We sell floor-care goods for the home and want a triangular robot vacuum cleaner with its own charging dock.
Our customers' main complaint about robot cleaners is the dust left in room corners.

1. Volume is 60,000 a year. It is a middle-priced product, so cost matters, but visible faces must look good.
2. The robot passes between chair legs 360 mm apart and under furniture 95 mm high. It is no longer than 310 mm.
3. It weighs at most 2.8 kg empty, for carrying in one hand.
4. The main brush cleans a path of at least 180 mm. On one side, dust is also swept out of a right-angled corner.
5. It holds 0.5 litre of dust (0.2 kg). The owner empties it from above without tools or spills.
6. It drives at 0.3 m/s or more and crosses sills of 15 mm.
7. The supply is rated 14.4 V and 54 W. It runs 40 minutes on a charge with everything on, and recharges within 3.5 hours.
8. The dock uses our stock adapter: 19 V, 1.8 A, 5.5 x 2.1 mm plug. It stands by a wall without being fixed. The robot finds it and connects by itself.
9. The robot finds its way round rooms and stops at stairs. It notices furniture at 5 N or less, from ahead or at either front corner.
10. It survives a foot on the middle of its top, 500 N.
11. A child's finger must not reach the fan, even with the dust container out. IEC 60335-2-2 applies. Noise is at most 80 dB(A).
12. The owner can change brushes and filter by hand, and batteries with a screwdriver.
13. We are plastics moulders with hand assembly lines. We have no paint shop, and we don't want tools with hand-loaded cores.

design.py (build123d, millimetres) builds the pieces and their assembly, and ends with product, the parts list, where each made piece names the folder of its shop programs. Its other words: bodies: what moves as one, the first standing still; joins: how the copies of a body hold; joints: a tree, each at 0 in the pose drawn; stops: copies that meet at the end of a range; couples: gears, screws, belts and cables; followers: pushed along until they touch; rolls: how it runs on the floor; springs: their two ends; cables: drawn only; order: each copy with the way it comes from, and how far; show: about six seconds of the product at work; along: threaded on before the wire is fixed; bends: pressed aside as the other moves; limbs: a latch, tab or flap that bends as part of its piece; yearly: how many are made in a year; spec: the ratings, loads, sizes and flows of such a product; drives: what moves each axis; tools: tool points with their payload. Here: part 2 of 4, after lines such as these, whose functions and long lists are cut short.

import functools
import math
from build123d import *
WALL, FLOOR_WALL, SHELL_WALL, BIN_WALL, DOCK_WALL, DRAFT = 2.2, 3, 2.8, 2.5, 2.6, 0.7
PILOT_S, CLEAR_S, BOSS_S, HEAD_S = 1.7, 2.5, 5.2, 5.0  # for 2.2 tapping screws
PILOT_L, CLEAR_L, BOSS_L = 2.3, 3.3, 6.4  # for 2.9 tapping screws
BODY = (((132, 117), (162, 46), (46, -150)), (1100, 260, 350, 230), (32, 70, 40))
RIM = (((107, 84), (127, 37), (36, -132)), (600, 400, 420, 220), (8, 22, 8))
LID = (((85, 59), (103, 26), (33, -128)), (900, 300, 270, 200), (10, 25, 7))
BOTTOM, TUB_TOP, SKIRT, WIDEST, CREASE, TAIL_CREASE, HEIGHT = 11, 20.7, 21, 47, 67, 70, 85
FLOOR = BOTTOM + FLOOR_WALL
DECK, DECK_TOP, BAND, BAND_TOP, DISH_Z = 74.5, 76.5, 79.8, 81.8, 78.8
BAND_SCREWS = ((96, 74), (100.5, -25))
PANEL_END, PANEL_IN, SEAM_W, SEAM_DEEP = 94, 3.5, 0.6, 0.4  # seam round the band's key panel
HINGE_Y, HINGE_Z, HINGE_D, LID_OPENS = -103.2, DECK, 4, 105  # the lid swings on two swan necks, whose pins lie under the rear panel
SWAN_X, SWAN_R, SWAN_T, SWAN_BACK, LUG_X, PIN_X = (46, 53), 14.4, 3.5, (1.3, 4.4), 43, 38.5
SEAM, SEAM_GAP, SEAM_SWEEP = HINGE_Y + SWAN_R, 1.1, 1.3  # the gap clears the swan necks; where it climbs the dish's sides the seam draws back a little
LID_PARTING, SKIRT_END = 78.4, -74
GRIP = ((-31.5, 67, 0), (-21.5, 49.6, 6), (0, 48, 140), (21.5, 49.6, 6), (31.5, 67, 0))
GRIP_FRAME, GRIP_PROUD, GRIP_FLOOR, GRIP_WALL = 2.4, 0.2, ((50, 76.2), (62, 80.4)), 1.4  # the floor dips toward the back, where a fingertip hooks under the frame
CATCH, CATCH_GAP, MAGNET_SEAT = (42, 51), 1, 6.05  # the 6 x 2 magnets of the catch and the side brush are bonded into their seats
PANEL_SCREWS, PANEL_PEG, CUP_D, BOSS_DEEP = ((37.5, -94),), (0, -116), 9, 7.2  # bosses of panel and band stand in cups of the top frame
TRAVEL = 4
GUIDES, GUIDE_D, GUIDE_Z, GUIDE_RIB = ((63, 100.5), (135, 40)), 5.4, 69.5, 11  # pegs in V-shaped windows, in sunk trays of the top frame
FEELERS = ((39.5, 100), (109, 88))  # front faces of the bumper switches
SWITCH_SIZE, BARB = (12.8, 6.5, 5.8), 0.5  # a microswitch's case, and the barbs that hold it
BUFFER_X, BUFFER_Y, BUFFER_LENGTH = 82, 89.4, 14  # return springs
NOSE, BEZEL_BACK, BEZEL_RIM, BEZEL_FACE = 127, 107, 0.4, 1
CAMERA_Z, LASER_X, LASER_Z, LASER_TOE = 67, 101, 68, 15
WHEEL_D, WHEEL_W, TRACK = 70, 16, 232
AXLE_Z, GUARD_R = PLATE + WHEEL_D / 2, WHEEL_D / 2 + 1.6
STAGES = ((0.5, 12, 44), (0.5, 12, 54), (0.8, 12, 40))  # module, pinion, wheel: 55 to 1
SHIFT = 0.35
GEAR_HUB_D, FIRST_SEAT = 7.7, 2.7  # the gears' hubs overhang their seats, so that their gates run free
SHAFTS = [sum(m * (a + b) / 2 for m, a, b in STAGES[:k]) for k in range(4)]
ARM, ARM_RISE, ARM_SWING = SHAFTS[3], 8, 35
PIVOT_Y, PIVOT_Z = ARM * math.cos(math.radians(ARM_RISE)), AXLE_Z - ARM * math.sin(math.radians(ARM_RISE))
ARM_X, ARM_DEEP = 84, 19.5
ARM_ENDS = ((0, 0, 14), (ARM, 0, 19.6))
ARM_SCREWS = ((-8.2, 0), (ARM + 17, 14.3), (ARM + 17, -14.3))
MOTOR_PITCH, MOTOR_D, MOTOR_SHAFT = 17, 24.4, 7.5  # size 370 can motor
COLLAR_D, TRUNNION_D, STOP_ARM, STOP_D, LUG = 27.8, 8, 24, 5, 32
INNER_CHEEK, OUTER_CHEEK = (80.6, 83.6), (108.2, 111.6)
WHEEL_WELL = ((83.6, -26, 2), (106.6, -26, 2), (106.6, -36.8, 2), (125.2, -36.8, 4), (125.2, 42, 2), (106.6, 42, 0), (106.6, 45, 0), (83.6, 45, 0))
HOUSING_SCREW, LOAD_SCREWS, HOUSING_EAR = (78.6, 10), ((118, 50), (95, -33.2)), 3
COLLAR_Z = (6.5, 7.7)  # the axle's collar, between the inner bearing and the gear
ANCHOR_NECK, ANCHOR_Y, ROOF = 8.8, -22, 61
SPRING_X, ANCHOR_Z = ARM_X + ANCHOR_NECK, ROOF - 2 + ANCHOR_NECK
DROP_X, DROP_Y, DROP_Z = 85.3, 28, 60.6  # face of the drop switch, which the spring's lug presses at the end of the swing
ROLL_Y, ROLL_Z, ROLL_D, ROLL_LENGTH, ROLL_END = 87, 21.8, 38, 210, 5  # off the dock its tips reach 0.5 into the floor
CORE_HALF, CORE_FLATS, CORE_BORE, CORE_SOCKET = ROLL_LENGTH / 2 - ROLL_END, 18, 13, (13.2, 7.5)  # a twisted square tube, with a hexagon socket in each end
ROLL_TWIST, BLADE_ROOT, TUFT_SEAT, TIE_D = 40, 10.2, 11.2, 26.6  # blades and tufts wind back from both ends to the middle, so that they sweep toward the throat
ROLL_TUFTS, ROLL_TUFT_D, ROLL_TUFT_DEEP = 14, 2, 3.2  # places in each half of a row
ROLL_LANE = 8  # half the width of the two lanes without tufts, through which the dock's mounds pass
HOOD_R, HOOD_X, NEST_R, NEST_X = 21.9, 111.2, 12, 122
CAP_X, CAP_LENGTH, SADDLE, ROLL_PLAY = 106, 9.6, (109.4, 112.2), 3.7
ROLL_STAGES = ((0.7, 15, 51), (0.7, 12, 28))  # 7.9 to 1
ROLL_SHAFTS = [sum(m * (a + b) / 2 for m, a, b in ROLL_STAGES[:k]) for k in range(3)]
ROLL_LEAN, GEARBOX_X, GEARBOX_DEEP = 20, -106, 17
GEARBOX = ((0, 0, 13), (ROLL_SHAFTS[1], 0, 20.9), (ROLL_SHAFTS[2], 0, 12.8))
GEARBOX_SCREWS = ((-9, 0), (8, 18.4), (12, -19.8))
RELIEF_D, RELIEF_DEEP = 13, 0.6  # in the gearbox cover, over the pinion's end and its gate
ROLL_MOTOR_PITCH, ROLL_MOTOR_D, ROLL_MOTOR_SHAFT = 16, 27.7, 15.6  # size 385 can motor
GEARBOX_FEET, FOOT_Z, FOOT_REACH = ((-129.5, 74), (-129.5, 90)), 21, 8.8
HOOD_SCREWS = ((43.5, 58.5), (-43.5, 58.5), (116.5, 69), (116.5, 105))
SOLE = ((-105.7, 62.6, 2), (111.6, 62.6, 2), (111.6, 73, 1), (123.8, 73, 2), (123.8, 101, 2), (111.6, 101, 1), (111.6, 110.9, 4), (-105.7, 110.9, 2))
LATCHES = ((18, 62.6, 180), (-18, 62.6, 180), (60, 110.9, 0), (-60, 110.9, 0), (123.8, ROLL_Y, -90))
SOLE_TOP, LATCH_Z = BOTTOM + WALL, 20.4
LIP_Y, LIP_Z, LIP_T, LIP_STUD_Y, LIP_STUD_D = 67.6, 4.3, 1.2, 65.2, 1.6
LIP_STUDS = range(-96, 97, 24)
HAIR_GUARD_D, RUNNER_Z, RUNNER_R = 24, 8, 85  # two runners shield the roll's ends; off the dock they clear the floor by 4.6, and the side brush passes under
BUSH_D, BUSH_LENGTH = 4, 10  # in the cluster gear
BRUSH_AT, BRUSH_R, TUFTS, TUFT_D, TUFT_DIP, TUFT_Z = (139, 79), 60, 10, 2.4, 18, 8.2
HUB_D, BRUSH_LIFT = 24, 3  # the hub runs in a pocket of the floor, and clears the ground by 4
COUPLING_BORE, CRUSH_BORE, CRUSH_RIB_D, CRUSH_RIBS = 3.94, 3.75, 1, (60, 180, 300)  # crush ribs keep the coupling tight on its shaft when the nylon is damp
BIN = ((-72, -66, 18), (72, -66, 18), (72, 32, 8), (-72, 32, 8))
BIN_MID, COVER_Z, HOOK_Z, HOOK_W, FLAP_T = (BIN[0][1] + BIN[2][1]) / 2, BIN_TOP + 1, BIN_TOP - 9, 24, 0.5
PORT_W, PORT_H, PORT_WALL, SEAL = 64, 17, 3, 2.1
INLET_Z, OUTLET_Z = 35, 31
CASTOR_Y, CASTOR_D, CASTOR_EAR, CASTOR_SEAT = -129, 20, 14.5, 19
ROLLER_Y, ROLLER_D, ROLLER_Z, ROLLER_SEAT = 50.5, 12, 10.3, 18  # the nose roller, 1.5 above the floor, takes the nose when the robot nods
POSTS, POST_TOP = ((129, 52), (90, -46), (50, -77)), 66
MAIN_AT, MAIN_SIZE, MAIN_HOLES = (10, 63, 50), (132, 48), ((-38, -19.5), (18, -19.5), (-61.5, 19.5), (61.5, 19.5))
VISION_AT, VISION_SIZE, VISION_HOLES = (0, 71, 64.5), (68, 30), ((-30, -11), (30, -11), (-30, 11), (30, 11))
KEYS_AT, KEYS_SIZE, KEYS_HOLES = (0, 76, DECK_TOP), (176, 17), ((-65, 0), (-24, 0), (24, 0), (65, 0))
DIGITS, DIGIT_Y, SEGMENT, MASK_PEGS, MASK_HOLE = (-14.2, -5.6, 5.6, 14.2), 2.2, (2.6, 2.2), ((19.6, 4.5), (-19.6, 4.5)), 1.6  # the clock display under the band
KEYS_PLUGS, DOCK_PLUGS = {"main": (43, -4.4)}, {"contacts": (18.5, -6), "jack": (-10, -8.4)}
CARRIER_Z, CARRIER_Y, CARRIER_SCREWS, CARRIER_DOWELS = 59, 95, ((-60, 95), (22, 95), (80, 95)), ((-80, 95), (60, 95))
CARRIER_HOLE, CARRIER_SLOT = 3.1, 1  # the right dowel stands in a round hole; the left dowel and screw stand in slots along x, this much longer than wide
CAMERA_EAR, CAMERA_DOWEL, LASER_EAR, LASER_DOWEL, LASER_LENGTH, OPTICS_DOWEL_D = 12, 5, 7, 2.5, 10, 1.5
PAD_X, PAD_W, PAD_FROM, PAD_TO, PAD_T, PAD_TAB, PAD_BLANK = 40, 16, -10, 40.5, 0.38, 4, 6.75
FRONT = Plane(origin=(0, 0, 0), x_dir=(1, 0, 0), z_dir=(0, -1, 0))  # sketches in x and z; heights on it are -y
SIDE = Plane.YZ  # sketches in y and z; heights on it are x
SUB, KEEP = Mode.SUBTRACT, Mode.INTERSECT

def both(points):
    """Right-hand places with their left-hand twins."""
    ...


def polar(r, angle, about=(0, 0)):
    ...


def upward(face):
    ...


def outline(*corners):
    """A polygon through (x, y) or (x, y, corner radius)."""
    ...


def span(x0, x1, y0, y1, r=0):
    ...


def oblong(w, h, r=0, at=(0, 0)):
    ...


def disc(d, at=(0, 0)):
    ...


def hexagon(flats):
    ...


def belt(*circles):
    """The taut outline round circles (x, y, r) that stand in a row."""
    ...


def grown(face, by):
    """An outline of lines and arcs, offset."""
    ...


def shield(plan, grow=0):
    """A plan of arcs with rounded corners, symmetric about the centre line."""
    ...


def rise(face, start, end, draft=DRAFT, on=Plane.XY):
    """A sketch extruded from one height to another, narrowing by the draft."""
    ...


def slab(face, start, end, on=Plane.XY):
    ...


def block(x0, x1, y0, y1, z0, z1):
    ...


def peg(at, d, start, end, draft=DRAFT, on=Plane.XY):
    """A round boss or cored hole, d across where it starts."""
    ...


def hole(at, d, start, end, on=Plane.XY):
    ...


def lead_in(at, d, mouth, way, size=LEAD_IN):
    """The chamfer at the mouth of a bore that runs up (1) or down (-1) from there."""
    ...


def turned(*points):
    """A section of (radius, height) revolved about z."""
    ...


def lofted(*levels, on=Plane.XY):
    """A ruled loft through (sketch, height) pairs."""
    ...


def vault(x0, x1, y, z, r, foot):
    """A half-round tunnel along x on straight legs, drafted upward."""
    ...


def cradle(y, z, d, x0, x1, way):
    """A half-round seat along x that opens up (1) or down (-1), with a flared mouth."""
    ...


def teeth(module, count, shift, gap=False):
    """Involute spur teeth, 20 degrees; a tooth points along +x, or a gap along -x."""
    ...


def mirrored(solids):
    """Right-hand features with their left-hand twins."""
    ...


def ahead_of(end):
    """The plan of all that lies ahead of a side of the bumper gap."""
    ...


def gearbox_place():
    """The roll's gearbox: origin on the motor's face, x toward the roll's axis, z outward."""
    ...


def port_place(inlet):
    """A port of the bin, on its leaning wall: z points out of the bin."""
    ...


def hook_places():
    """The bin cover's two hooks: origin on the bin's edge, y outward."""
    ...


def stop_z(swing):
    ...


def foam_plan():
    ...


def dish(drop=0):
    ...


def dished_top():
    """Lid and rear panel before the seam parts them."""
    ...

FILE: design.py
def behind_seam(gap=0):
    """The plan of all that lies behind the lid's edge, or a gap further back."""
    foot, y = SWAN_X[1] + 1, SEAM - gap
    right = [(foot, y), (foot + 16, y - 2 * SEAM_SWEEP - gap / 2), (120, y - 2 * SEAM_SWEEP - gap / 2), (120, -200)]
    return outline(*right, *[(-x, y) for x, y in right[::-1]])


def swan_width(grow=0):
    return rise(span(SWAN_X[0] - grow, SWAN_X[1] + grow, HINGE_Y - 10, SEAM + 10), DISH_Z, HINGE_Z - SWAN_R - SWAN_T - 1, 0.55)


def swan_neck():
    """An arc about the hinge that clears the rear panel's edge, an arm up to the axis, and a lug with the pin. Wide open, the arm lands under the panel."""
    (near, far), inner, outer = SWAN_BACK, SWAN_R, SWAN_R + SWAN_T
    low = lambda y, r: (-y, -math.sqrt(r ** 2 - y ** 2))
    with BuildSketch() as side:
        with BuildLine():
            Polyline(low(near, inner), (-near - 0.15, 2), (0.05 - far, 2), (-far, 0), low(far - 0.2, outer))
            RadiusArc(low(far - 0.2, outer), (outer, 0), -outer)
            Polyline((outer, 0), (outer + 1.4, 2.6), (outer + 1.4, 3.4), (inner + 0.04, 3.4), (inner, 0))
            RadiusArc((inner, 0), low(near, inner), inner)
        make_face()
    at = Pos(HINGE_Y, HINGE_Z)
    neck = slab(at * upward(side.sketch.face()), SWAN_X[0] - 1, SWAN_X[1] + 1, SIDE) & swan_width()
    lug = slab(at * belt((0, 0, HINGE_D / 2 + 0.15), (1.8 - far, 0, 1.7)), LUG_X, SWAN_X[0] + 0.1, SIDE)
    return neck + [lug, hole((HINGE_Y, HINGE_Z), HINGE_D, PIN_X, LUG_X + 1, SIDE)]


def make_lid():
    """Beside the seam its skirt stops short, so that it lifts past the band."""
    with BuildPart() as part:
        add(dished_top())
        add([slab(behind_seam(), DECK, HEIGHT), slab(outline(*GRIP), DECK, HEIGHT), block(-120, 120, -200, SKIRT_END, DECK, BAND_TOP - 2) - dish(2)], mode=SUB)
        add([*mirrored([swan_neck()]), *[hole(p, 8.6, DECK_TOP, DISH_Z + 0.1) for p in both([CATCH])]])
        add([hole(p, MAGNET_SEAT, DECK_TOP - 1, DECK_TOP + 2) for p in both([CATCH])], mode=SUB)
    return part.part


def hanging_boss(at, top):
    """A screw boss under a cover whose face is at that height."""
    return peg(at, BOSS_S + 0.1, top - 1, top - BOSS_DEEP) - hole(at, PILOT_S, top - BOSS_DEEP - 1, top - 1.2)


def make_rear_panel():
    """It holds the lid's pins down in their saddles."""
    with BuildPart() as part:
        add(dished_top())
        add(slab(behind_seam(SEAM_GAP), DECK, HEIGHT), mode=KEEP)
        add([hole(PANEL_PEG, 2.9, DECK, DISH_Z - 1), *[hanging_boss(p, DISH_Z) for p in both(PANEL_SCREWS)]])
        add([hole(p, PILOT_S, DECK, DISH_Z - 1.2) for p in both(PANEL_SCREWS)], mode=SUB)
    return part.part


def grip_plan():
    return upward((grown(outline(*GRIP), -0.15) & shield(LID)).face())


def over_grip_floor(drop=0):
    (y0, z0), (y1, z1) = GRIP_FLOOR
    return slab(outline((y0 - 6, z0 - drop), (y0, z0 - drop), (y1, z1 - drop), (y1 + 6, z1 - drop), (y1 + 6, HEIGHT), (y0 - 6, HEIGHT)), -50, 50, SIDE)


def grip_slot():
    """The opening under the frame's rear bar."""
    bar = slab((span(-17, 17, 40, 56) - grown(outline(*GRIP), -GRIP_FRAME - 1.2)).face(), DECK - 2, HEIGHT)
    return bar - dish(GRIP_WALL)


def make_finger_cup():
    """A shallow framed grip, let into the lid from below; its two ears are welded under the lid."""
    recess = (grown(outline(*GRIP), -GRIP_FRAME) & shield(LID, -1.4)).face()
    recess = recess.fillet_2d(1.2, recess.vertices().sort_by(Axis.Y)[-2:])
    ears = (slab(span(-32, 32, 52, 58.5, 2), DECK - 2, HEIGHT) & dish(2 + GRIP_WALL)) - dish(2)
    with BuildPart() as part:
        add(slab(grip_plan(), DECK - 2, BAND_TOP + GRIP_PROUD) & over_grip_floor(GRIP_WALL))
        add(dish(-GRIP_PROUD), mode=SUB)
        add(ears - slab(grown(outline(*GRIP), -1), DECK - 3, HEIGHT))
        add([rise(recess, BAND_TOP + 1, DECK, 2) & over_grip_floor(), grip_slot()], mode=SUB)
    return part.part


def make_band():
    ahead = ahead_of(PANEL_END - SEAM_W / 2)
    panel = (ahead - shield(LID, PANEL_IN)) - (ahead_of(PANEL_END + SEAM_W / 2) - shield(LID, PANEL_IN + SEAM_W))
    with BuildPart() as part:
        extrude(Pos(0, 0, BAND) * shield(RIM, 0.5), BAND_TOP - BAND)
        add([slab(shield(LID, 0.6), DECK, HEIGHT), slab(upward(panel.face()), BAND_TOP - SEAM_DEEP, HEIGHT)], mode=SUB)
        add([hanging_boss(p, BAND_TOP) for p in both(BAND_SCREWS)])
        add([hole(p, PILOT_S, DECK, BAND_TOP - 1.2) for p in both(BAND_SCREWS)], mode=SUB)
    return part.part


def guide_window(at):
    """A blow on a flank slides the peg back along a side of the V, so it trips the switches as a blow from ahead does; the springs centre it again."""
    path = outline(at, (at[0] - TRAVEL, at[1] - TRAVEL), (at[0] + TRAVEL, at[1] - TRAVEL))
    return upward(Face(path.outer_wire().offset_2d(GUIDE_D / 2 + 0.05)))


def guide_tray(at, wall=0):
    """The room in which a guide's boss moves."""
    (x, y), half, long = at, TRAVEL + BOSS_L / 2 + 0.3 + wall, GUIDE_RIB / 2 + 0.3 + wall
    return span(x - half, x + half, y - TRAVEL - long, y + long, 2 + wall)


def cups():
    """Where the bosses of rear panel and band stand: place, and height of the seat."""
    return [(p, top - BOSS_DEEP) for places, top in ((PANEL_SCREWS, DISH_Z), (BAND_SCREWS, BAND_TOP)) for p in both(places)]


def switch_hook_places():
    """At both ends of each right-hand bumper switch: origin on its end, x outward."""
    return [Location((x + t * SWITCH_SIZE[0] / 2, y - 2.6, 0), 90 - 90 * t) for x, y in FEELERS for t in (1, -1)]


def switch_hook():
    foot = DECK - SWITCH_SIZE[2]
    side = outline((0.1, DECK + 1), (1.3, DECK + 1), (1.15, foot - 1.8), (0.3, foot - 1.8), (-BARB, foot - 0.4), (-BARB, foot), (0.02, foot))
    return slab(side, -3, 3, FRONT) & rise(oblong(6, 3), DECK + 1, foot - 2)


def switch_hook_window():
    """The mould reaches through it to make a barb's shoulder."""
    return rise(span(-1.3, 0.13, -1.7, 1.7), BAND + 0.1, DECK - SWITCH_SIZE[2], 0.55)


def frame_pockets():
    """What is sunk into the top frame from above: guide trays, screw cups, the pocket under the grip, and the saddles of the lid's pins."""
    saddle = cradle(HINGE_Y, HINGE_Z, HINGE_D + 0.25, PIN_X - 0.3, LUG_X, 1) + block(PIN_X - 0.3, LUG_X, HINGE_Y - 2.25, HINGE_Y + 2.25, HINGE_Z + 0.5, DECK_TOP + 0.1)
    return [rise(span(-33.5, 33.5, 47, 62, 2), DECK_TOP + 0.1, DECK - 0.3), *[peg(p, BOSS_S + 0.4, DECK_TOP + 0.1, seat) for p, seat in cups()],
            *mirrored([saddle, *[rise(guide_tray(p), DECK_TOP + 0.1, GUIDE_Z + 2) for p in GUIDES]])]


def swan_slots():
    back = HINGE_Y - SWAN_BACK[1] - 0.8
    return [rise(span(SWAN_X[0] - 0.4, SWAN_X[1] + 0.4, back, SEAM + SWAN_T + 2), DECK - 1, BAND + 1, -DRAFT),
            rise(span(LUG_X - 0.25, SWAN_X[0], back, HINGE_Y + 4.2), BAND + 1, HINGE_Z - 5, 0.55)]


def frame_ears():
    """Where the deck reaches under the cap, to carry the switches and the two right-hand guide trays."""
    (x, y), front = FEELERS[1], FEELERS[0][1]
    return [outline((0, 70), (x + 8.4, 70), (x + 8.4, y, 1), (x - 7, y), (BUFFER_X - 6, front), (0, front)), outline((120, 28.5), (136.5, 28.5, 2), (136.5, 44, 4), (132, 57, 3), (116, 57))]

def make_top_frame():
    ears = frame_ears()
    front_rib = (rise(shield(RIM, -0.4), DECK_TOP - 1, BAND) - rise(shield(RIM, -2), BAND + 1, DECK_TOP - 2)) & rise(span(-150, 150, 22, 150), DECK, HEIGHT)
    lid_rib = rise(shield(LID, 2.4), DECK_TOP - 1, BAND) - rise(shield(LID, 0.7), BAND + 1, DECK_TOP - 2)
    switch_pegs = both([(x + t * 3.25, y - 5) for x, y in FEELERS for t in (1, -1)])
    key_screws = [(KEYS_AT[0] + x, KEYS_AT[1] + y) for x, y in KEYS_HOLES]
    with BuildPart() as part:
        extrude(Pos(0, 0, DECK) * shield(RIM, 0.8), DECK_TOP - DECK)
        add(mirrored([slab(ear, DECK, DECK_TOP) for ear in ears]))
        add(slab((shield(BODY, -19.2) & grown(foam_plan(), 3)).face(), DECK, DECK_TOP))  # roof of the exhaust duct, out to the foam
        add([front_rib, lid_rib])
        # trays, cups and saddles hang under the deck
        add(mirrored([solid for p, ear in zip(GUIDES, ears) for solid in (rise(guide_tray(p, 1.7), DECK, GUIDE_Z) & rise(ear, DECK, GUIDE_Z, -DRAFT), slab(guide_tray(p, 1.6), GUIDE_Z, GUIDE_Z + 2))]))
        add([rise(span(-35.2, 35.2, 45.3, 63.7, 3.7), DECK + 1, DECK - 2), *[peg(p, CUP_D, DECK + 1, seat - 1.6) for p, seat in cups()],
             *mirrored([rise(span(PIN_X - 2, LUG_X, HINGE_Y - 4, HINGE_Y + 4), DECK + 1, HINGE_Z - 4)])])
        add(frame_pockets(), mode=SUB)
        # openings for bin, wheel housings, swan necks, return springs, guides and the key board's socket
        add([slab(grown(outline(*BIN), 1.5), DECK - 1, DECK_TOP + 0.1), Pos(*KEYS_AT[:2]) * slab(oblong(17, 8, 1, KEYS_PLUGS["main"]), DECK - 1, DECK_TOP + 0.1),
             *mirrored([slab(span(105, 140, -18, 18, 3), DECK - 1, DECK_TOP + 0.1), block(BUFFER_X - 5.5 - TRAVEL, BUFFER_X + 5.5 + TRAVEL, BUFFER_Y, 110, DECK - 1, DECK_TOP + 1)]),
             *mirrored([slab(guide_window(p), GUIDE_Z - 1, GUIDE_Z + 2.1) for p in GUIDES]), *mirrored(swan_slots()),
             *[hook * slab(span(-HOOK_W / 2 - 4, HOOK_W / 2 + 4, 0, 5.2, 1), DECK - 1, DECK_TOP + 0.1) for hook in hook_places()]], mode=SUB)
        # spring seats
        add(mirrored([rise(span(BUFFER_X - 4, BUFFER_X + 4, BUFFER_Y - 2, BUFFER_Y), DECK, DECK + way * 3, 0) for way in (1, -1)]
                     + [hole((BUFFER_X, DECK), 4, -BUFFER_Y + 1, -BUFFER_Y - 2.5, FRONT)]))
        # bosses, and the pegs and hooks of the bumper switches
        add([peg(p, BOSS_L + 0.4, DECK + 1, POST_TOP) for p in both(POSTS)] + [peg(p, 8.8, DECK + 1, DECK - 1.4 - CATCH_GAP) for p in both([CATCH])]
            + [peg(p, BOSS_S, DECK + 1, DECK - 3.5) for p in key_screws] + [hole(p, 1.95, DECK - 3, DECK + 1) for p in switch_pegs]
            + mirrored([place * switch_hook() for place in switch_hook_places()]))
        add([hole(p, PILOT_L, POST_TOP - 1, DECK + 0.5) for p in both(POSTS)] + [hole(p, MAGNET_SEAT, DECK - CATCH_GAP, DECK_TOP + 1) for p in both([CATCH])]
            + [hole(p, PILOT_S, DECK - 4, DECK_TOP + 1) for p in key_screws] + [hole(PANEL_PEG, 3, DECK - 1, DECK_TOP + 1)]
            + [hole(p, CLEAR_S, seat - 2, seat + 1) for p, seat in cups()] + mirrored([place * switch_hook_window() for place in switch_hook_places()]), mode=SUB)
    return part.part


def laser_place(side):
    """The middle of a laser's foot, on the carrier; y is its beam, toed in so that the two planes cross."""
    return Location((side * LASER_X, BEZEL_BACK - TRAVEL - 3, CARRIER_Z + 2), side * LASER_TOE) * Pos(0, -LASER_LENGTH / 2)


def on_lasers(x):
    """Two places under each laser's foot."""
    return [tuple((laser_place(s) * Pos(t * x, 0)).position)[:2] for s in (1, -1) for t in (1, -1)]


def make_optics_carrier():
    """Camera and lasers each stand on a flat foot and two dowels, which set their aim."""
    top = CARRIER_Z + 2
    board_screws = [(VISION_AT[0] + x, VISION_AT[1] + y) for x, y in VISION_HOLES]
    foot_screws, dowels = both([(CAMERA_EAR, CARRIER_Y)]) + on_lasers(LASER_EAR), both([(CAMERA_DOWEL, CARRIER_Y)]) + on_lasers(LASER_DOWEL)
    with BuildPart() as part:
        extrude(Pos(0, 0, CARRIER_Z) * outline((-112.5, 93, 2), (-103, 89.5, 2), (-35, 89.5, 3), (-35, 55, 4), (35, 55, 4), (35, 89.5, 3), (103, 89.5, 2), (112.5, 93, 2), (112.5, 101, 2), (-112.5, 101, 2)), 2)
        add(slab(span(-24, 24, 62, 82, 4), CARRIER_Z - 1, top + 1), mode=SUB)
        add([rise(span(-90, 90, 99.4, 100.8), top - 1, top + 4.4), *mirrored([rise(span(36, 90, 89.8, 91.2), top - 1, top + 4.4), peg((29, 95), 4, top - 1, DECK)])])
        add(rise(span(-17, 17, 98, 102), top + 6, top), mode=SUB)
        add([Pos(*p, top) * turned((0, -1), (OPTICS_DOWEL_D / 2, -1), (OPTICS_DOWEL_D / 2, 1.2), (OPTICS_DOWEL_D / 2 - 0.3, 1.5), (0, 1.5)) for p in dowels])
        add([peg(p, BOSS_S, top - 1, VISION_AT[2]) for p in board_screws] + [peg(p, BOSS_S, top - 1, CARRIER_Z - 3) for p in foot_screws])
        add([hole(p, PILOT_S, CARRIER_Z - 4, top + 5) for p in board_screws + foot_screws], mode=SUB)
        for (left, *others), d in ((CARRIER_DOWELS, CARRIER_HOLE), (CARRIER_SCREWS, CLEAR_S)):
            with BuildSketch(Plane.XY.offset(CARRIER_Z)):
                with Locations(left):
                    SlotOverall(d + CARRIER_SLOT, d)
                with Locations(*others):
                    Circle(d / 2)
            extrude(amount=top - CARRIER_Z, mode=SUB)
    return part.part


def segments():
    """The display's lamps: name, place on the key board, and how far each is turned."""
    (w, h), y = SEGMENT, DIGIT_Y
    strokes = {"A": (0, 2 * h, 0), "B": (-w, h, 90), "C": (-w, -h, 90), "D": (0, -2 * h, 0), "E": (w, -h, 90), "F": (w, h, 90), "G": (0, 0, 0)}
    return [((k, name), (x - dx, y + dy), turn) for k, x in enumerate(DIGITS) for name, (dx, dy, turn) in strokes.items()] + [((k, "H"), (0, y + t * h), 90) for k, t in ((1, 1), (2, -1))]


def make_display_mask():
    """A cell round each lamp keeps its light to one stroke under the band."""
    with BuildPart() as part:
        extrude(oblong(2 * MASK_PEGS[0][0] + 3.4, 12.4, 1, (0, DIGIT_Y)), BAND - DECK_TOP - 1.1)
        add([slab(Location(at, turn) * oblong(2.8, 1.3), -1, 3) for _, at, turn in segments()], mode=SUB)
        add([hole(p, MASK_HOLE - 0.1, -0.9, 1) for p in MASK_PEGS])
    return part.part


# ---------------------------------------------------------------- drive wheels

def ear_plan(at, toward):
    """A screw ear on the outside of a gear case, blended into its wall."""
    root = Vector(at) + (Vector(toward) - Vector(at)).normalized() * 5
    return belt((root.X, root.Y, 4.4), (*at, BOSS_S / 2 + 0.2))


def screw_pillar(at, top):
    """A screw boss inside a gear case, joined to its end wall."""
    return rise(belt((*at, BOSS_S / 2 + 0.15), (at[0] - 4, at[1], BOSS_S / 2 + 0.6)), 1, top)


def bearing_seat(at, d, floor, mouth):
    """Six flats grip a bearing's outer ring with 0.08 of interference; it goes in over a chamfer and stops on the floor."""
    way = 1 if floor > mouth else -1
    return slab(Pos(*at) * (disc(d + 0.2) & hexagon(d - 0.08)), floor, mouth - way) + lead_in(at, d, mouth, way, 0.5)


def spigot(ends, face, *less):
    """A lip under a gear case's cover, which centres it in the case."""
    room = grown(belt(*ends), -1.6)
    return rise(room, face + 0.1, face - 2, 4) - rise(grown(room, -0.9), face - 2.1, face + 0.2) - [slab(plan, face - 3, face + 1) for plan in less]


def make_gear_case(side=1):
    """The swing arm; its pivot is the collar round the motor. Through the hole under the bearing an anvil backs the inner ring while the axle is pressed in."""
    lug = polar(LUG, ARM_RISE - 90)
    room = rise(grown(belt(*ARM_ENDS), -1.5), ARM_DEEP + 1, 2, 0.55)
    with BuildPart() as part:
        add([rise(belt(*ARM_ENDS), ARM_DEEP, 0, 0.55), *[rise(ear_plan(p, (ARM, 0)), ARM_DEEP, ARM_DEEP - 8) for p in ARM_SCREWS[1:]]])
        add([slab(belt((0, 0, 9), (*lug, 3.4)), 0, 3), peg(lug, 5.6, 1, 5.2), peg((0, 0), COLLAR_D, 0, -5.6, 0.55), peg((STOP_ARM, 0), STOP_D, 0, -4, 0)])
        add(room, mode=SUB)
        add([screw_pillar(ARM_SCREWS[0], ARM_DEEP) & hole((0, 0), 27, 0, ARM_DEEP), peg((ARM, 0), 16.6, 1, 6.5), peg((SHAFTS[1], 0), 5, 1, FIRST_SEAT), peg((SHAFTS[2], 0), 5, 1, 6.8)])
        add([peg((0, 0), MOTOR_D + 0.4, -6, 0, 0.55), hole((0, 0), 6.6, -1, 3), *[hole((0, s * MOTOR_PITCH / 2), 2.8, -1, 3) for s in (1, -1)]], mode=SUB)
        add([bearing_seat((ARM, 0), 13, 1.5, 6.5), hole((ARM, 0), 9.6, -1, 2), hole(lug, 1.98, -1, 6), hole((STOP_ARM, 0), 1.8, -5, -0.5)], mode=SUB)
        add([hole((SHAFTS[k], 0), 2.02, 0.8, 8) for k in (1, 2)] + [hole(p, PILOT_S, ARM_DEEP - 6.5, ARM_DEEP + 1) for p in ARM_SCREWS]
            + [peg(ARM_SCREWS[0], 2.8, 0, ARM_DEEP - 9), lead_in((SHAFTS[1], 0), 2, FIRST_SEAT, -1, 0.3), lead_in((SHAFTS[2], 0), 2, 6.8, -1, 0.3)], mode=SUB)
        if side < 0:
            mirror(about=Plane.XZ, mode=Mode.REPLACE)
    return part.part


def make_right_gear_case():
    return make_gear_case(1)


def make_left_gear_case():
    return make_gear_case(-1)


def make_gear_cover():
    top = ARM_DEEP + 2
    with BuildPart() as part:
        add([slab(belt(*ARM_ENDS), ARM_DEEP, top), *[slab(ear_plan(p, (ARM, 0)), ARM_DEEP, top) for p in ARM_SCREWS[1:]]])
        add([hole((0, 0), 11.4, top - 1, OUTER_CHEEK[0] - ARM_X - 0.1), peg((0, 0), TRUNNION_D, top, 28.6, 0.55), peg((ARM, 0), 17, top - 1, 27)])
        add([peg((SHAFTS[1], 0), 5.2, top - 1, 12), hole((SHAFTS[2], 0), 5, ARM_DEEP - 0.2, top - 1), spigot(ARM_ENDS, ARM_DEEP, span(-20, -6, -20, 20))])
        add([lead_in((SHAFTS[1], 0), 2, 12, 1), lead_in((SHAFTS[2], 0), 2, ARM_DEEP - 0.2, 1)], mode=SUB)
        add([bearing_seat((ARM, 0), 13, 25.5, ARM_DEEP), hole((ARM, 0), 9.6, 25, 28), peg((0, 0), 4.4, ARM_DEEP - 1, 26.8)], mode=SUB)
        add([hole((SHAFTS[k], 0), 2.02, 11, top - 0.7) for k in (1, 2)] + [hole(p, CLEAR_S, ARM_DEEP - 1, top + 1) for p in ARM_SCREWS], mode=SUB)
    return part.part


def make_motor_pinion():
    """Pressed on until the motor's shaft meets the end of its bore."""
    with BuildPart() as part:
        extrude(Pos(0, 0, 2.4) * teeth(*STAGES[0][:2], SHIFT), MOTOR_SHAFT - 1.2)
        add([hole((0, 0), 1.94, 0, MOTOR_SHAFT), lead_in((0, 0), 1.94, 2.4, 1, 0.3)], mode=SUB)
    return part.part


def cluster(wheel, pinion, low, step, high, bore=2.2):
    """A wheel and the next pinion in one, running greased on a 2 mm pin."""
    root, hub = wheel[0] * (wheel[2] / 2 - 1.25 - SHIFT), GEAR_HUB_D / 2
    with BuildPart() as part:
        extrude(Pos(0, 0, low) * teeth(wheel[0], wheel[2], -SHIFT, gap=True), step - low)
        extrude(Pos(0, 0, step) * teeth(*pinion[:2], SHIFT), high - step)
        add([hole((0, 0), bore, low - 1, high + 1), lead_in((0, 0), bore, low, 1, 0.3),
             turned((hub, low - 1), (root - 1.5, low - 1), (root - 1.7, step - 2), (hub + 0.2, step - 2))], mode=SUB)
    return part.part


def make_first_gear():
    return cluster(STAGES[0], STAGES[1], FIRST_SEAT + 0.1, 6.4, 11.8)


def make_second_gear():
    return cluster(STAGES[1], STAGES[2], 6.9, 11.3, 19.1)


def make_axle_gear():
    with BuildPart() as part:
        extrude(Pos(0, 0, 12) * teeth(STAGES[2][0], STAGES[2][2], -SHIFT, gap=True), 7)
        add([turned((5.2, 11), (12.6, 11), (12.4, 14.3), (5.4, 14.3)), turned((5.2, 20), (12.6, 20), (12.4, 16.7), (5.4, 16.7))], mode=SUB)
        add([peg((0, 0), 8.4, 12, COLLAR_Z[1]), peg((0, 0), 8.2, 19, 20.3)])
        add([hole((0, 0), 5.92, 0, 22), lead_in((0, 0), 5.92, COLLAR_Z[1], 1)], mode=SUB)
    return part.part


def axle_section(stub):
    """Up to the shoulder, from which the stub goes on."""
    low, high = COLLAR_Z
    return (0, 1.5), (2.7, 1.5), (3, 1.8), (3, low), (4, low), (4, high), (3, high), (3, 27), (stub, 27.5)


def make_axle():
    """Its gear is pressed over a knurl onto the collar; a hexagon and a screw take the wheel. Plated all over it comes to 6.01, a light press in its bearings."""
    with BuildPart() as part:
        add(turned(*axle_section(2.6), (0, 27.5)))
        add(slab(hexagon(5), 27, 35.5) & turned((0, 26), (3, 26), (3, 35), (2.5, 35.5), (0, 35.5)))
        add(hole((0, 0), 2.5, 29.5, 36), mode=SUB)
    return part.part


def make_wheel_hub():
    half, rim = WHEEL_W / 2, WHEEL_D / 2 - 5.5
    with BuildPart() as part:
        add(turned((0, -4.5), (5, -4.5), (5.15, 3.5), (9.1, 3.5), (9.25, -half + 1), (10.6, -half + 1), (10.8, 3.5), (rim - 2.3, 3.5), (rim - 2.1, -half + 0.5), (rim - 0.15, -half + 0.5),
                   (rim, 0), (rim - 0.15, half - 0.5), (rim - 2.1, half - 0.5), (rim - 2.4, 5.6), (0, 5.6)))
        add([Rot(0, 0, 60 * k) * rise(span(10, rim - 1.5, -0.7, 0.7), 4, -2) for k in range(6)])
        add([rise(hexagon(5.2), -4.6, 3.5, 0.55), hole((0, 0), 2.8, 3, 7)], mode=SUB)
    return part.part


def make_tyre():
    half, rim, r, blocks = WHEEL_W / 2, WHEEL_D / 2 - 5.5, WHEEL_D / 2, 20
    groove = lambda way: rise(outline((r - 2.8, -1.4), (r + 1, -2.3), (r + 1, 2.3), (r - 2.8, 1.4)), way * (half + 1), way * 0.6, 2)
    with BuildPart() as part:
        add(turned((rim - 0.15, -half + 0.5), (rim, 0), (rim - 0.15, half - 0.5), (rim + 0.5, half), (r - 1.6, half), (r - 0.4, half - 1.6), (r, 0), (r - 0.4, 1.6 - half), (r - 1.6, -half), (rim + 0.5, -half)))
        add([Rot(0, 0, 360 / blocks * (k + 0.25 * way)) * groove(way) for k in range(blocks) for way in (1, -1)], mode=SUB)
    return part.part


def housing_rooms():
    """Inside a wheel housing: room for wheel and arm, the arm's two seats and its stop pin."""
    r, (x0, x1) = GUARD_R, (WHEEL_WELL[2][0], WHEEL_WELL[3][0])
    return [vault(x0, x1, 0, AXLE_Z, r, PIVOT_Z - 1) & rise(span(x0 - 9, x1, -r - 0.4, 60, 4), PIVOT_Z - 1, HEIGHT, 0.55),
            rise(span(INNER_CHEEK[1], x0 + 2, WHEEL_WELL[0][1], 45), PIVOT_Z - 1, ROOF - 2), rise(span(78, 85, 22.5, 33.5), PIVOT_Z - 1, stop_z(0) + STOP_D / 2 + 1),
            cradle(PIVOT_Y, PIVOT_Z, COLLAR_D + 0.4, 77, ARM_X + 1, -1), cradle(PIVOT_Y, PIVOT_Z, TRUNNION_D + 0.4, 106, 113, -1)]


def switch_room():
    long, deep, wide = SWITCH_SIZE
    return rise(span(DROP_X - wide / 2, DROP_X + wide / 2, DROP_Y - deep, DROP_Y), DROP_Z - long / 2, DROP_Z + long, -0.55)


def switch_barb():
    """It springs over the drop switch as that is pushed down into its pocket."""
    x, top = DROP_X - SWITCH_SIZE[2] / 2, DROP_Z + SWITCH_SIZE[0] / 2
    side = outline((x - 1.3, top - 1), (x - 0.2, top - 1), (x - 0.2, top), (x + BARB, top), (x + BARB, top + 0.4), (x - 0.4, top + 2), (x - 1.26, top + 2))
    return slab(side, -DROP_Y, -DROP_Y + 7, FRONT) & rise(span(70, 90, DROP_Y - 4.7, DROP_Y - 2.3), top - 1, top + 3)


def switch_barb_window():
    """The mould reaches up through it to make the barb's shoulder."""
    x = DROP_X - SWITCH_SIZE[2] / 2
    return rise(span(x - 0.5, x + 2.4, DROP_Y - 5.1, DROP_Y - 1.9), PIVOT_Z + 4, DROP_Z + SWITCH_SIZE[0] / 2, 0.55)


def gusset(x, toe, heel, high):
    """A web from a screw ear up the housing's wall."""
    side = outline((heel, PIVOT_Z + 1), (toe, PIVOT_Z + 1), (toe, PIVOT_Z + HOUSING_EAR), (heel, PIVOT_Z + high))
    return slab(side, x - 2, x + 2, SIDE) & rise(span(x - 0.9, x + 0.9, -60, 60), PIVOT_Z, ROOF, 0.55)


def make_wheel_housing(side=1):
    """Mudguard, upper halves of the arm's seats, spring anchor and the drop switch's shelf. The arm's upper stop is a saddle right over the axle, between the screws."""
    r, (x0, x1) = GUARD_R, (WHEEL_WELL[2][0], WHEEL_WELL[3][0])
    guard = vault(x0 - 2, x1 + 2, 0, AXLE_Z, r + 1.9, PIVOT_Z) & rise(span(x0 - 9, x1 + 2, -r - 2.2, 60, 6), PIVOT_Z, HEIGHT, 0.55)
    box = rise(span(INNER_CHEEK[0] + 0.8, x0, WHEEL_WELL[0][1] - 2, 20, 2), PIVOT_Z, ROOF)
    inner = vault(*INNER_CHEEK, PIVOT_Y, PIVOT_Z, COLLAR_D / 2 + 3.4, PIVOT_Z) & rise(span(70, 90, 0, PIVOT_Y + 11), PIVOT_Z, HEIGHT)
    with BuildPart() as part:
        add([guard, box, inner, rise(span(*INNER_CHEEK, 17, PIVOT_Y - 8), PIVOT_Z, PIVOT_Z + 12), rise(span(*OUTER_CHEEK, r, 59), PIVOT_Z, PIVOT_Z + 7.5)])
        add([slab(span(76.2, 83, 4, 16, 2), PIVOT_Z, PIVOT_Z + 2), *[slab(ear, PIVOT_Z, PIVOT_Z + HOUSING_EAR) for ear in (span(110, 123.2, r + 0.4, 56.2, 0.6), span(89, 105.6, -37.7, -27, 0.6))]])
        add([gusset(x + t * 4, *ends) for (x, _), ends in zip(LOAD_SCREWS, ((54, 30, 22), (-37, -27, 16))) for t in (1, -1)])
        add([rise(span(INNER_CHEEK[0], INNER_CHEEK[1], 17, DROP_Y + 1.7), PIVOT_Z, DROP_Z + 6.4), rise(span(INNER_CHEEK[0] + 1, DROP_X, DROP_Y - 7, DROP_Y), PIVOT_Z, DROP_Z - 6.4)])
        add(housing_rooms(), mode=SUB)
        add(rise(span(x0 - 4, x0 - 1, -4.5, 4.5), ROOF - 1, ROOF - 7) - hole((0, AXLE_Z), 2 * ARM_ENDS[1][2], x0 - 5, x0, SIDE))
        add([rise(rib, ROOF - 1, ROOF + 3) for rib in (span(INNER_CHEEK[1] - 1, x0 - 1, ANCHOR_Y - 0.9, ANCHOR_Y + 0.9), span(SPRING_X - 0.9, SPRING_X + 0.9, WHEEL_WELL[0][1] - 1.4, ANCHOR_Y))])
        add([peg((SPRING_X, ANCHOR_Y), 6, ROOF - 1, ROOF + 3.2), block(DROP_X - 3.2, DROP_X + 4, DROP_Y - 6.5, DROP_Y - 0.6, DROP_Z - 8, DROP_Z - 6.4),
             block(DROP_X + 2.9, DROP_X + 4, DROP_Y - 6.5, DROP_Y - 0.6, DROP_Z - 7, DROP_Z - 4)])  # the switch's shelf and its lip
        add([slab(span(SPRING_X - 3.5, SPRING_X + 3.5, ANCHOR_Y + 5, 30, 2), ROOF - 3, ROOF + 2), hole((SPRING_X, ANCHOR_Y), 1.98, ROOF - 3, ROOF + 4),
             switch_room(), block(INNER_CHEEK[1] + 0.1, SPRING_X, 13, DROP_Y, ROOF - 3, ROOF + 1)], mode=SUB)
        add(switch_barb())
        add(switch_barb_window(), mode=SUB)
        add([hole(HOUSING_SCREW, CLEAR_S, PIVOT_Z - 1, PIVOT_Z + 3)] + [hole(p, CLEAR_L, PIVOT_Z - 1, PIVOT_Z + 4) for p in LOAD_SCREWS], mode=SUB)
        if side < 0:
            mirror(about=Plane.YZ, mode=Mode.REPLACE)
    return part.part


def make_right_wheel_housing():
    return make_wheel_housing(1)


def make_left_wheel_housing():
    return make_wheel_housing(-1)


def spring_ends(side):
    """Where a suspension spring bears on the arm's pin and on the anchor pin."""
    lug, anchor = Vector(side * SPRING_X, PIVOT_Y, PIVOT_Z + LUG), Vector(side * SPRING_X, ANCHOR_Y + 1.15, ANCHOR_Z)
    return lug + (anchor - lug).normalized(), anchor


SPRING_LENGTH = (spring_ends(1)[1] - spring_ends(1)[0]).length


def coil(outer, wire, length):
    with BuildPart() as part:
        with BuildSketch():
            Circle(outer / 2)
            Circle(outer / 2 - wire, mode=SUB)
        extrude(amount=length)
    return part.part


def make_suspension_spring():
    return coil(6.4, 0.7, SPRING_LENGTH)


def make_bumper_spring():
    return coil(5.6, 0.36, BUFFER_LENGTH)


def support_wheel(d, hub, rim, crown):
    """Its tread is a barrel, so that it slides sideways over rug edges when the robot turns."""
    r = d / 2
    with BuildPart() as part:
        with BuildSketch(Plane.XZ):
            with BuildLine():
                for s in (1, -1):
                    Polyline((1.6, 0), (1.6, 6.2 * s), (hub, 6.2 * s), (hub + 0.15, 1.2 * s), (rim - 0.15, 1.2 * s), (rim, 5.5 * s), (r - crown, 5.5 * s))
                    RadiusArc((r - crown, 5.5 * s), (r, 0), s * 1.1 * (5.5 ** 2 + crown ** 2) / (2 * crown))
            make_face()
        revolve(axis=Axis.Z)
    return part.part


def make_rear_wheel():
    return support_wheel(CASTOR_D, 3.4, 6.9, 2.2)


def make_nose_roller():
    return support_wheel(ROLLER_D, 2.8, 4.3, 0.8)


def skid_toe(d, axle):
    """How far ahead of a support wheel's axle its skid leaves the underside, to slope down at 45 degrees until it touches the tread."""
    return BOTTOM - axle + d / math.sqrt(2)


def fork(d, axle, seat, boss):
    """The skid ahead of the wheel lifts it over edges that are higher than its axle."""
    r, toe, touch = d / 2, skid_toe(d, axle), d / math.sqrt(8)
    skid = outline((toe, BOTTOM), (toe, BOTTOM + 2), (0, BOTTOM + 2), (0, axle), (touch, axle - touch, 0.5))
    with BuildPart() as part:
        add([vault(-8.9, 8.9, 0, axle + 1.2, r + 3, BOTTOM), *mirrored([hole((0, axle), boss, 6.45, 8.9, SIDE)])])
        add(slab(skid, -10, 10, SIDE) & rise(span(-8.8, 8.8, -1, toe + 1), BOTTOM + 3, 0))
        add([slab(oblong(2 * CASTOR_EAR + 6, 14, 3), seat, seat + 2), rise(oblong(18.1, 14), seat + 1, BOTTOM)])
        add([vault(-6.56, 6.56, 0, axle + 1.2, r + 1, 0), hole((0, axle), 2.98, -10, 10, SIDE), *[hole(p, CLEAR_S, seat - 1, seat + 3) for p in both([(CASTOR_EAR, 0)])]], mode=SUB)
    return part.part


def make_rear_fork():
    return fork(CASTOR_D, CASTOR_D / 2, CASTOR_SEAT, 8.4)


def make_nose_fork():
    return fork(ROLLER_D, ROLLER_Z, ROLLER_SEAT, 6.6)


# ---------------------------------------------------------------- brush roll

def port(grow=0):
    return oblong(PORT_W + 2 * grow, PORT_H + 2 * grow, 3 + grow)


def throat(grow):
    """The passage from the roll to the bin; its walls thin toward the mouth."""
    mouth, root = port(grow), port(grow + (0.55 if grow else -0.55))
    return lofted((Pos(0, INLET_Z) * mouth, -24), (Pos(0, INLET_Z) * root, -ROLL_Y + (2 if grow else 4)), on=FRONT)


def behind_port(inlet):
    """All that lies on the bin's side of a seal's seat."""
    return port_place(inlet).location * block(-60, 60, -40, 40, -30, SEAL)


def main_screws():
    return [(MAIN_AT[0] + x, MAIN_AT[1] + y) for x, y in MAIN_HOLES]


def make_roll_housing():
    hood_room = vault(GEARBOX_X - 2, HOOD_X - 2, ROLL_Y, ROLL_Z, HOOD_R - 1.9, FLOOR - 1)
    motor = gearbox_place().position
    posts = [(p, CARRIER_Z) for p in CARRIER_SCREWS] + [(p, MAIN_AT[2]) for p in main_screws()]
    with BuildPart() as part:
        add([vault(GEARBOX_X, HOOD_X, ROLL_Y, ROLL_Z, HOOD_R, FLOOR), vault(HOOD_X - 3, NEST_X, ROLL_Y, ROLL_Z - 2, NEST_R + 1.9, FLOOR), throat(PORT_WALL) - behind_port(True)])
        add([peg(p, BOSS_S + 0.6, 40, top) for p, top in posts] + [peg(p, 5, 40, CARRIER_Z) for p in CARRIER_DOWELS] + [hole(p, 3, CARRIER_Z - 1, CARRIER_Z + 2.6) for p in CARRIER_DOWELS])
        add([peg(p, BOSS_S + 0.2, FLOOR, FLOOR + 7.5) for p in HOOD_SCREWS])
        add([rise(span(x - 0.9, x + 0.9, *sorted((y + math.copysign(1.6, ROLL_Y - y), y + math.copysign(8, ROLL_Y - y)))), FLOOR, FLOOR + 7) for x, y in HOOD_SCREWS])
        add(rise(span(-76, -74, motor.Y - 6, motor.Y + 8), ROLL_Z + 10, motor.Z - 11))  # saddle under the motor
        add(hole((motor.Y, motor.Z), ROLL_MOTOR_D + 0.1, GEARBOX_X - 1, -66, SIDE), mode=SUB)
        add([hood_room, vault(HOOD_X - 5, NEST_X - 1.9, ROLL_Y, ROLL_Z - 2, NEST_R, FLOOR - 1), throat(0)], mode=SUB)
        add(rise(span(*SADDLE, ROLL_Y - NEST_R - 0.6, ROLL_Y + NEST_R + 0.6), ROLL_Z + 10.5, ROLL_Z) & vault(HOOD_X - 3, NEST_X, ROLL_Y, ROLL_Z - 2, NEST_R + 1, FLOOR))
        add(cradle(ROLL_Y, ROLL_Z, 14.1, SADDLE[0] - 1, SADDLE[1] + 1, -1), mode=SUB)
        add([hole(p, PILOT_S, max(top - 12, MAIN_AT[2] - 5.4), top + 1) for p, top in posts] + [hole(p, PILOT_S, FLOOR - 1, FLOOR + 6.4) for p in HOOD_SCREWS], mode=SUB)
    return part.part


def make_roll_gearbox():
    out, room = belt(*GEARBOX), grown(belt(*GEARBOX), -1.5)
    axis = (ROLL_SHAFTS[2], 0)
    with BuildPart() as part:
        add([rise(grown(plan, 0.16), 0, GEARBOX_DEEP, 0.55) for plan in (out, *[ear_plan(p, (p[0] + 6, 0)) for p in GEARBOX_SCREWS[1:]])])
        add(gearbox_place().inverse() * (vault(GEARBOX_X - 2, GEARBOX_X + 2, ROLL_Y, ROLL_Z, HOOD_R - 0.2, FLOOR + 0.1) & block(GEARBOX_X - 2, GEARBOX_X, 0, 200, 0, 99)))
        add(rise(room, GEARBOX_DEEP + 1, 2, 0.55), mode=SUB)
        add([screw_pillar(GEARBOX_SCREWS[0], GEARBOX_DEEP) & hole((0, 0), 25, 0, GEARBOX_DEEP), peg(axis, 19.2, 1, 6), peg((ROLL_SHAFTS[1], 0), 5, 1, 6.1)])
        add([hole((0, 0), 10.2, -1, 3), *[hole((0, s * ROLL_MOTOR_PITCH / 2), 2.8, -1, 3) for s in (1, -1)], bearing_seat(axis, 16, 1, 6), hole(axis, 13.4, -1, 2)], mode=SUB)
        add([hole((ROLL_SHAFTS[1], 0), 1.98, 2, 8), lead_in((ROLL_SHAFTS[1], 0), 2, 6.1, -1, 0.3)] + [hole(p, PILOT_S, GEARBOX_DEEP - 6.5, GEARBOX_DEEP + 1) for p in GEARBOX_SCREWS]
            + [peg(p, 2.8, 0, GEARBOX_DEEP - 8) for p in GEARBOX_SCREWS], mode=SUB)
    return part.part


def make_gearbox_cover():
    face, pin = GEARBOX_X - GEARBOX_DEEP, (ROLL_SHAFTS[1], 0)
    toe = face - FOOT_REACH
    foot = slab(outline((face - 1, FOOT_Z), (toe, FOOT_Z + 0.1), (toe, FOOT_Z + 2), (face - 1, FOOT_Z + 2.1)), -60, -110, FRONT)
    plan = outline((face - 1, GEARBOX_FEET[0][1] - 4), (toe, GEARBOX_FEET[0][1] - 3.6), (toe, GEARBOX_FEET[1][1] + 3.6), (face - 1, GEARBOX_FEET[1][1] + 4))
    slots = [belt((x + 0.1, y, CLEAR_S / 2), (x - 6, y, CLEAR_S / 2 + 0.1)) for x, y in GEARBOX_FEET]
    with BuildPart() as part:
        add([slab(belt(*GEARBOX), GEARBOX_DEEP, GEARBOX_DEEP + 2), *[slab(ear_plan(p, (p[0] + 6, 0)), GEARBOX_DEEP, GEARBOX_DEEP + 2) for p in GEARBOX_SCREWS[1:]]])
        add(gearbox_place().inverse() * (foot & slab((plan - slots).face(), 0, 40)))
        add([peg(pin, 5.4, GEARBOX_DEEP + 1, GEARBOX_DEEP + 4.6), spigot(GEARBOX, GEARBOX_DEEP, span(-20, -7, -20, 20), span(4, ROLL_SHAFTS[2] - 1, -30, 30))])
        add(peg((0, 0), RELIEF_D, GEARBOX_DEEP, GEARBOX_DEEP + RELIEF_DEEP), mode=SUB)
        add([hole(pin, 2.02, GEARBOX_DEEP - 1, GEARBOX_DEEP + 3.2), lead_in(pin, 2, GEARBOX_DEEP, 1)] + [hole(p, CLEAR_S, GEARBOX_DEEP - 1, GEARBOX_DEEP + 3) for p in GEARBOX_SCREWS], mode=SUB)
    return part.part


def make_roll_pinion():
    """Pressed on until the motor's shaft meets the end of its bore."""
    with BuildPart() as part:
        extrude(Pos(0, 0, 11) * teeth(*ROLL_STAGES[0][:2], SHIFT), 5.7)
        add([hole((0, 0), 2.24, 0, ROLL_MOTOR_SHAFT), lead_in((0, 0), 2.24, 11, 1, 0.3)], mode=SUB)
    return part.part

def make_roll_cluster_gear():
    """At 3070 rpm it runs on a pressed-in sintered bush: 0.17 MPa m/s, where the bush bears 1.8."""
    return cluster(ROLL_STAGES[0], ROLL_STAGES[1], -16.8, -12.6, -6.3, BUSH_D - 0.08)


def make_roll_drive_gear():
    """Its shaft goes through the bearing and ends in the hexagon that takes the roll; the cluster gear's wheel keeps it in."""
    with BuildPart() as part:
        extrude(Pos(0, 0, 6.4) * teeth(ROLL_STAGES[1][0], ROLL_STAGES[1][2], -SHIFT, gap=True), 5.6)
        add([hole((0, 0), 10, 6, 7), hole((0, 0), 8.04, 0.4, 7), rise(hexagon(6.6), 0.5, -4.6, 1)])
        add([peg((0, 0), 3.4, 13, -3), turned((4.2, 13), (6.6, 13), (6.4, 8.8), (4.4, 8.8))], mode=SUB)
    return part.part


def twisted(section):
    """A section run along the roll as a right-hand and a left-hand helix that meet in the middle."""
    half = Solid.extrude_linear_with_rotation(Rot(0, 0, ROLL_TWIST / 2) * section, (0, 0, 0), (0, 0, CORE_HALF), -ROLL_TWIST)
    return half + half.mirror(Plane.XY)


def core_body():
    """Two corners of the square carry the blades, and the two blunt ones the tufts. The gate's pad lies under a tie ring."""
    corner = CORE_FLATS / math.sqrt(2)
    right = [(corner - TUFT_SEAT, -TUFT_SEAT), (corner, 0), (corner - TUFT_SEAT, TUFT_SEAT)]
    return twisted(outline(*right, *[(-x, -y) for x, y in right])) + hole((0, CORE_HALF / 2), 2.4, 1 - TUFT_SEAT, -TUFT_SEAT - 0.2, FRONT)


def core_pin(way):
    """One half of the bore, with its socket."""
    flats, deep = CORE_SOCKET
    return peg((0, 0), CORE_BORE, way * CORE_HALF, 0, 0.55) + rise(hexagon(flats), way * CORE_HALF, way * (CORE_HALF - deep), 0.55)


def roll_tuft_places():
    """Origin on the floor of each tuft's hole, z outward; twins to the left and right of the middle follow each other."""
    spots = [f for f in [(k + 0.5) / ROLL_TUFTS for k in range(ROLL_TUFTS)] if abs(f * CORE_HALF - PAD_X) > ROLL_LANE]
    return [Location((0, 0, way * f * CORE_HALF), row + ROLL_TWIST * (0.5 - f)) * Location((TUFT_SEAT - ROLL_TUFT_DEEP, 0, 0), (0, 90, 0)) for row in (90, 270) for f in spots for way in (1, -1)]


def make_roll_core(drilled=True):
    with BuildPart() as part:
        add(core_body())
        add([core_pin(way) for way in (1, -1)], mode=SUB)
        if drilled:
            add([place * hole((0, 0), ROLL_TUFT_D, 0, ROLL_TUFT_DEEP + 1) for place in roll_tuft_places()], mode=SUB)
    return part.part


def blade_body():
    """Both blades, each astride a corner of the core, and the two rings that tie them round it."""
    tip, root = ROLL_D / 2, BLADE_ROOT
    upper = [(tip, 0.5), (root + 3.4, 0.9), (root + 0.7, 3.2), (root - 1.3, 1.2)]
    blade = outline(*upper, *[(x, -y) for x, y in upper[::-1]])
    ties = [turned((0, z - 1.5), (TIE_D / 2, z - 1.4), (TIE_D / 2, z + 1.4), (0, z + 1.5)) for z in (CORE_HALF / 2, -CORE_HALF / 2)]
    return twisted(blade) + [twisted(Rot(0, 0, 180) * blade), *[Rot(0, 0, 90) * tie for tie in ties]]


def make_roll_blade():
    with BuildPart() as part:
        add(blade_body())
        add(core_body(), mode=SUB)
    return part.part


def make_roll_tuft():
    """A bundle of bristles that fans out from its hole."""
    r, long = ROLL_TUFT_D / 2 + 0.025, ROLL_D / 2 - TUFT_SEAT + ROLL_TUFT_DEEP - 0.15
    with BuildPart() as part:
        add(turned((0, 0), (r, 0), (r, ROLL_TUFT_DEEP + 0.1), (2.2, long), (0, long)))
    return part.part


def roll_end():
    """An end cap: hair guard, and a hollow hexagon plug that is pressed into the core."""
    r, (flats, deep) = HAIR_GUARD_D / 2, CORE_SOCKET
    plug = rise(hexagon(flats + 0.06), 0, 0.5 - deep, 0.55) & turned((0, 1), (flats, 1), (flats, 5 - deep), (flats / 2 - 0.5, 0.5 - deep), (0, 0.5 - deep))
    return turned((0, 0), (r, 0), (r - 0.1, ROLL_END), (r - 1.5, ROLL_END), (r - 1.7, 2), (5.8, 2), (5.6, ROLL_END), (0, ROLL_END)) + plug


def make_drive_end():
    with BuildPart() as part:
        add(roll_end())
        add([rise(hexagon(6.8), ROLL_END, -0.5, 1), peg((0, 0), 9.4, -8, -2.5)], mode=SUB)
    return part.part


def make_free_end():
    with BuildPart() as part:
        add(roll_end())
        add(peg((0, 0), 9.6, -8, 0), mode=SUB)
        add([hole((0, 0), 5, ROLL_END - 1, ROLL_END + 1), peg((0, 0), 6.2, 0.5, -4.4)])
        add(hole((0, 0), 2.98, -2.9, ROLL_END + 2), mode=SUB)
    return part.part


def make_bearing_cap():
    with BuildPart() as part:
        add(turned((5.3, 0), (7.05, 0), (6.94, CAP_LENGTH), (0, CAP_LENGTH), (0, CAP_LENGTH - 2), (4, CAP_LENGTH - 2), (4.1, 4), (4.96, 4), (4.96, 0.4)))
    return part.part


def make_roll_cover():
    """Its five barbs are ramped both ways: a pull of about 25 N at the window's edge peels it off."""
    arm = slab(outline((-1.2, SOLE_TOP - 1), (0, SOLE_TOP - 1), (0, SOLE_TOP), (0.1, LATCH_Z - 0.2), (0.8, LATCH_Z + 0.5), (0.8, LATCH_Z + 0.7), (0, LATCH_Z + 2.2), (-0.8, LATCH_Z + 2.2)), -5, 5, SIDE)
    arm &= rise(oblong(8, 8), SOLE_TOP - 1, LATCH_Z + 4)
    end = ROLL_LENGTH / 2
    curve = hole((ROLL_Y, RUNNER_Z + RUNNER_R), 2 * RUNNER_R, -end - 5, end + 5, SIDE)
    runners = [curve & rise(span(x0, x1, ROLL_Y - 24, ROLL_Y + 24), BOTTOM, 0) for x0, x1 in ((SOLE[0][0], 2.4 - end), (end - 2.4, end + 2.2))]
    saddle = rise(span(*SADDLE, ROLL_Y - 9, ROLL_Y + 9), SOLE_TOP - 1, ROLL_Z - 0.4) - cradle(ROLL_Y, ROLL_Z, 14.1, SADDLE[0] - 1, SADDLE[1] + 1, 1)
    with BuildPart() as part:
        extrude(Pos(0, 0, BOTTOM) * outline(*SOLE), WALL)
        add([*runners, block(-end, end, ROLL_Y + HOOD_R - 1.7, ROLL_Y + HOOD_R - 0.1, SOLE_TOP, FLOOR)])
        add([slab(span(2.4 - end, end - 2.4, LIP_Y, ROLL_Y + 18, 1), 0, FLOOR + 1), hole((ROLL_Y, ROLL_Z), HAIR_GUARD_D + 0.8, -end - 1, end + 0.5, SIDE)], mode=SUB)
        add([hole((x, LIP_STUD_Y), LIP_STUD_D, BOTTOM - 1, FLOOR) for x in LIP_STUDS], mode=SUB)
        add([saddle, rise(span(CAP_X + CAP_LENGTH, CAP_X + CAP_LENGTH + 1.8, ROLL_Y - 5, ROLL_Y + 5), SOLE_TOP - 1, ROLL_Z + 2), *[Location((x, y, 0), turn) * arm for x, y, turn in LATCHES]])
    return part.part


def make_roll_lip():
    """Moulded round the cover's rear edge and through its holes; its top seals on the hood. Slits let a flap ride over each dock contact."""
    half, front, back = ROLL_LENGTH / 2 - 4, LIP_Y + LIP_T, LIP_STUD_Y - 1.2
    section = outline((front, FLOOR), (back, FLOOR), (back, SOLE_TOP), (LIP_Y, SOLE_TOP), (LIP_Y, BOTTOM), (back, BOTTOM), (back, BOTTOM - 0.9), (LIP_Y, BOTTOM - 1.1),
                      (LIP_Y + 0.15, LIP_Z), (front - 0.15, LIP_Z), (front, SOLE_TOP))
    with BuildPart() as part:
        add(slab(section, -half, half, SIDE) & (rise(span(-half, half, back - 1, front + 1), SOLE_TOP, 0) + block(-half, half, back - 1, front + 1, SOLE_TOP, FLOOR)))
        add([hole((x, LIP_STUD_Y), LIP_STUD_D, BOTTOM - 0.5, SOLE_TOP + 0.5) for x in LIP_STUDS])
        add(mirrored([rise(oblong(1.3, 6, 0, (PAD_X + t * 8, LIP_Y)), LIP_Z - 1, BOTTOM - 1.6, 1) for t in (1, -1)]), mode=SUB)
    return part.part


# ---------------------------------------------------------------- side brush

def make_brush_coupling():
    """Pressed onto the motor's 4 mm D-shaft."""
    ribs = [disc(CRUSH_RIB_D, polar((CRUSH_BORE + CRUSH_RIB_D) / 2, a)) for a in CRUSH_RIBS]
    flat = ((disc(COUPLING_BORE) & span(-3, 1.47, -3, 3)) - ribs).face()
    with BuildPart() as part:
        add([rise(hexagon(9), BOTTOM + 0.5, 7.6, 1), peg((0, 0), 11, BOTTOM + 0.5, 16.4)])
        add([hole((0, 0), MAGNET_SEAT, 7, 9.6), slab(flat, 11.2, 17), lead_in((0, 0), COUPLING_BORE, 16.4, -1, 0.3)], mode=SUB)
    return part.part


def make_felt_washer():
    with BuildPart() as part:
        extrude(disc(19) - disc(11), 2)
    return part.part


def tuft_axis():
    x, z = polar(1, -TUFT_DIP)
    return Plane((7.2, 0, TUFT_Z), x_dir=(0, 1, 0), z_dir=(x, 0, z))


def make_brush_hub(drilled=True):
    r = HUB_D / 2
    with BuildPart() as part:
        add(turned((0, 4.2), (r - 4, 4.2), (r - 0.6, 4.8), (r, 5.4), (r - 0.2, 8.8), (r - 1.6, 10.6), (0, 10.6)))
        add([rise(hexagon(9.2), 10.7, 7.6, 1), hole((0, 0), MAGNET_SEAT, 5.6, 8)], mode=SUB)
        add([Rot(0, 0, 360 / TUFTS * (k + 0.5)) * rise(belt((7.6, 0, 0.72), (r - 2.6, 0, 1.1)), 10.7, 5.8) for k in range(TUFTS)], mode=SUB)
        if drilled:
            add([Rot(0, 0, 360 / TUFTS * k) * (tuft_axis().location * hole((0, 0), TUFT_D, 0, 9)) for k in range(TUFTS)], mode=SUB)
    return part.part
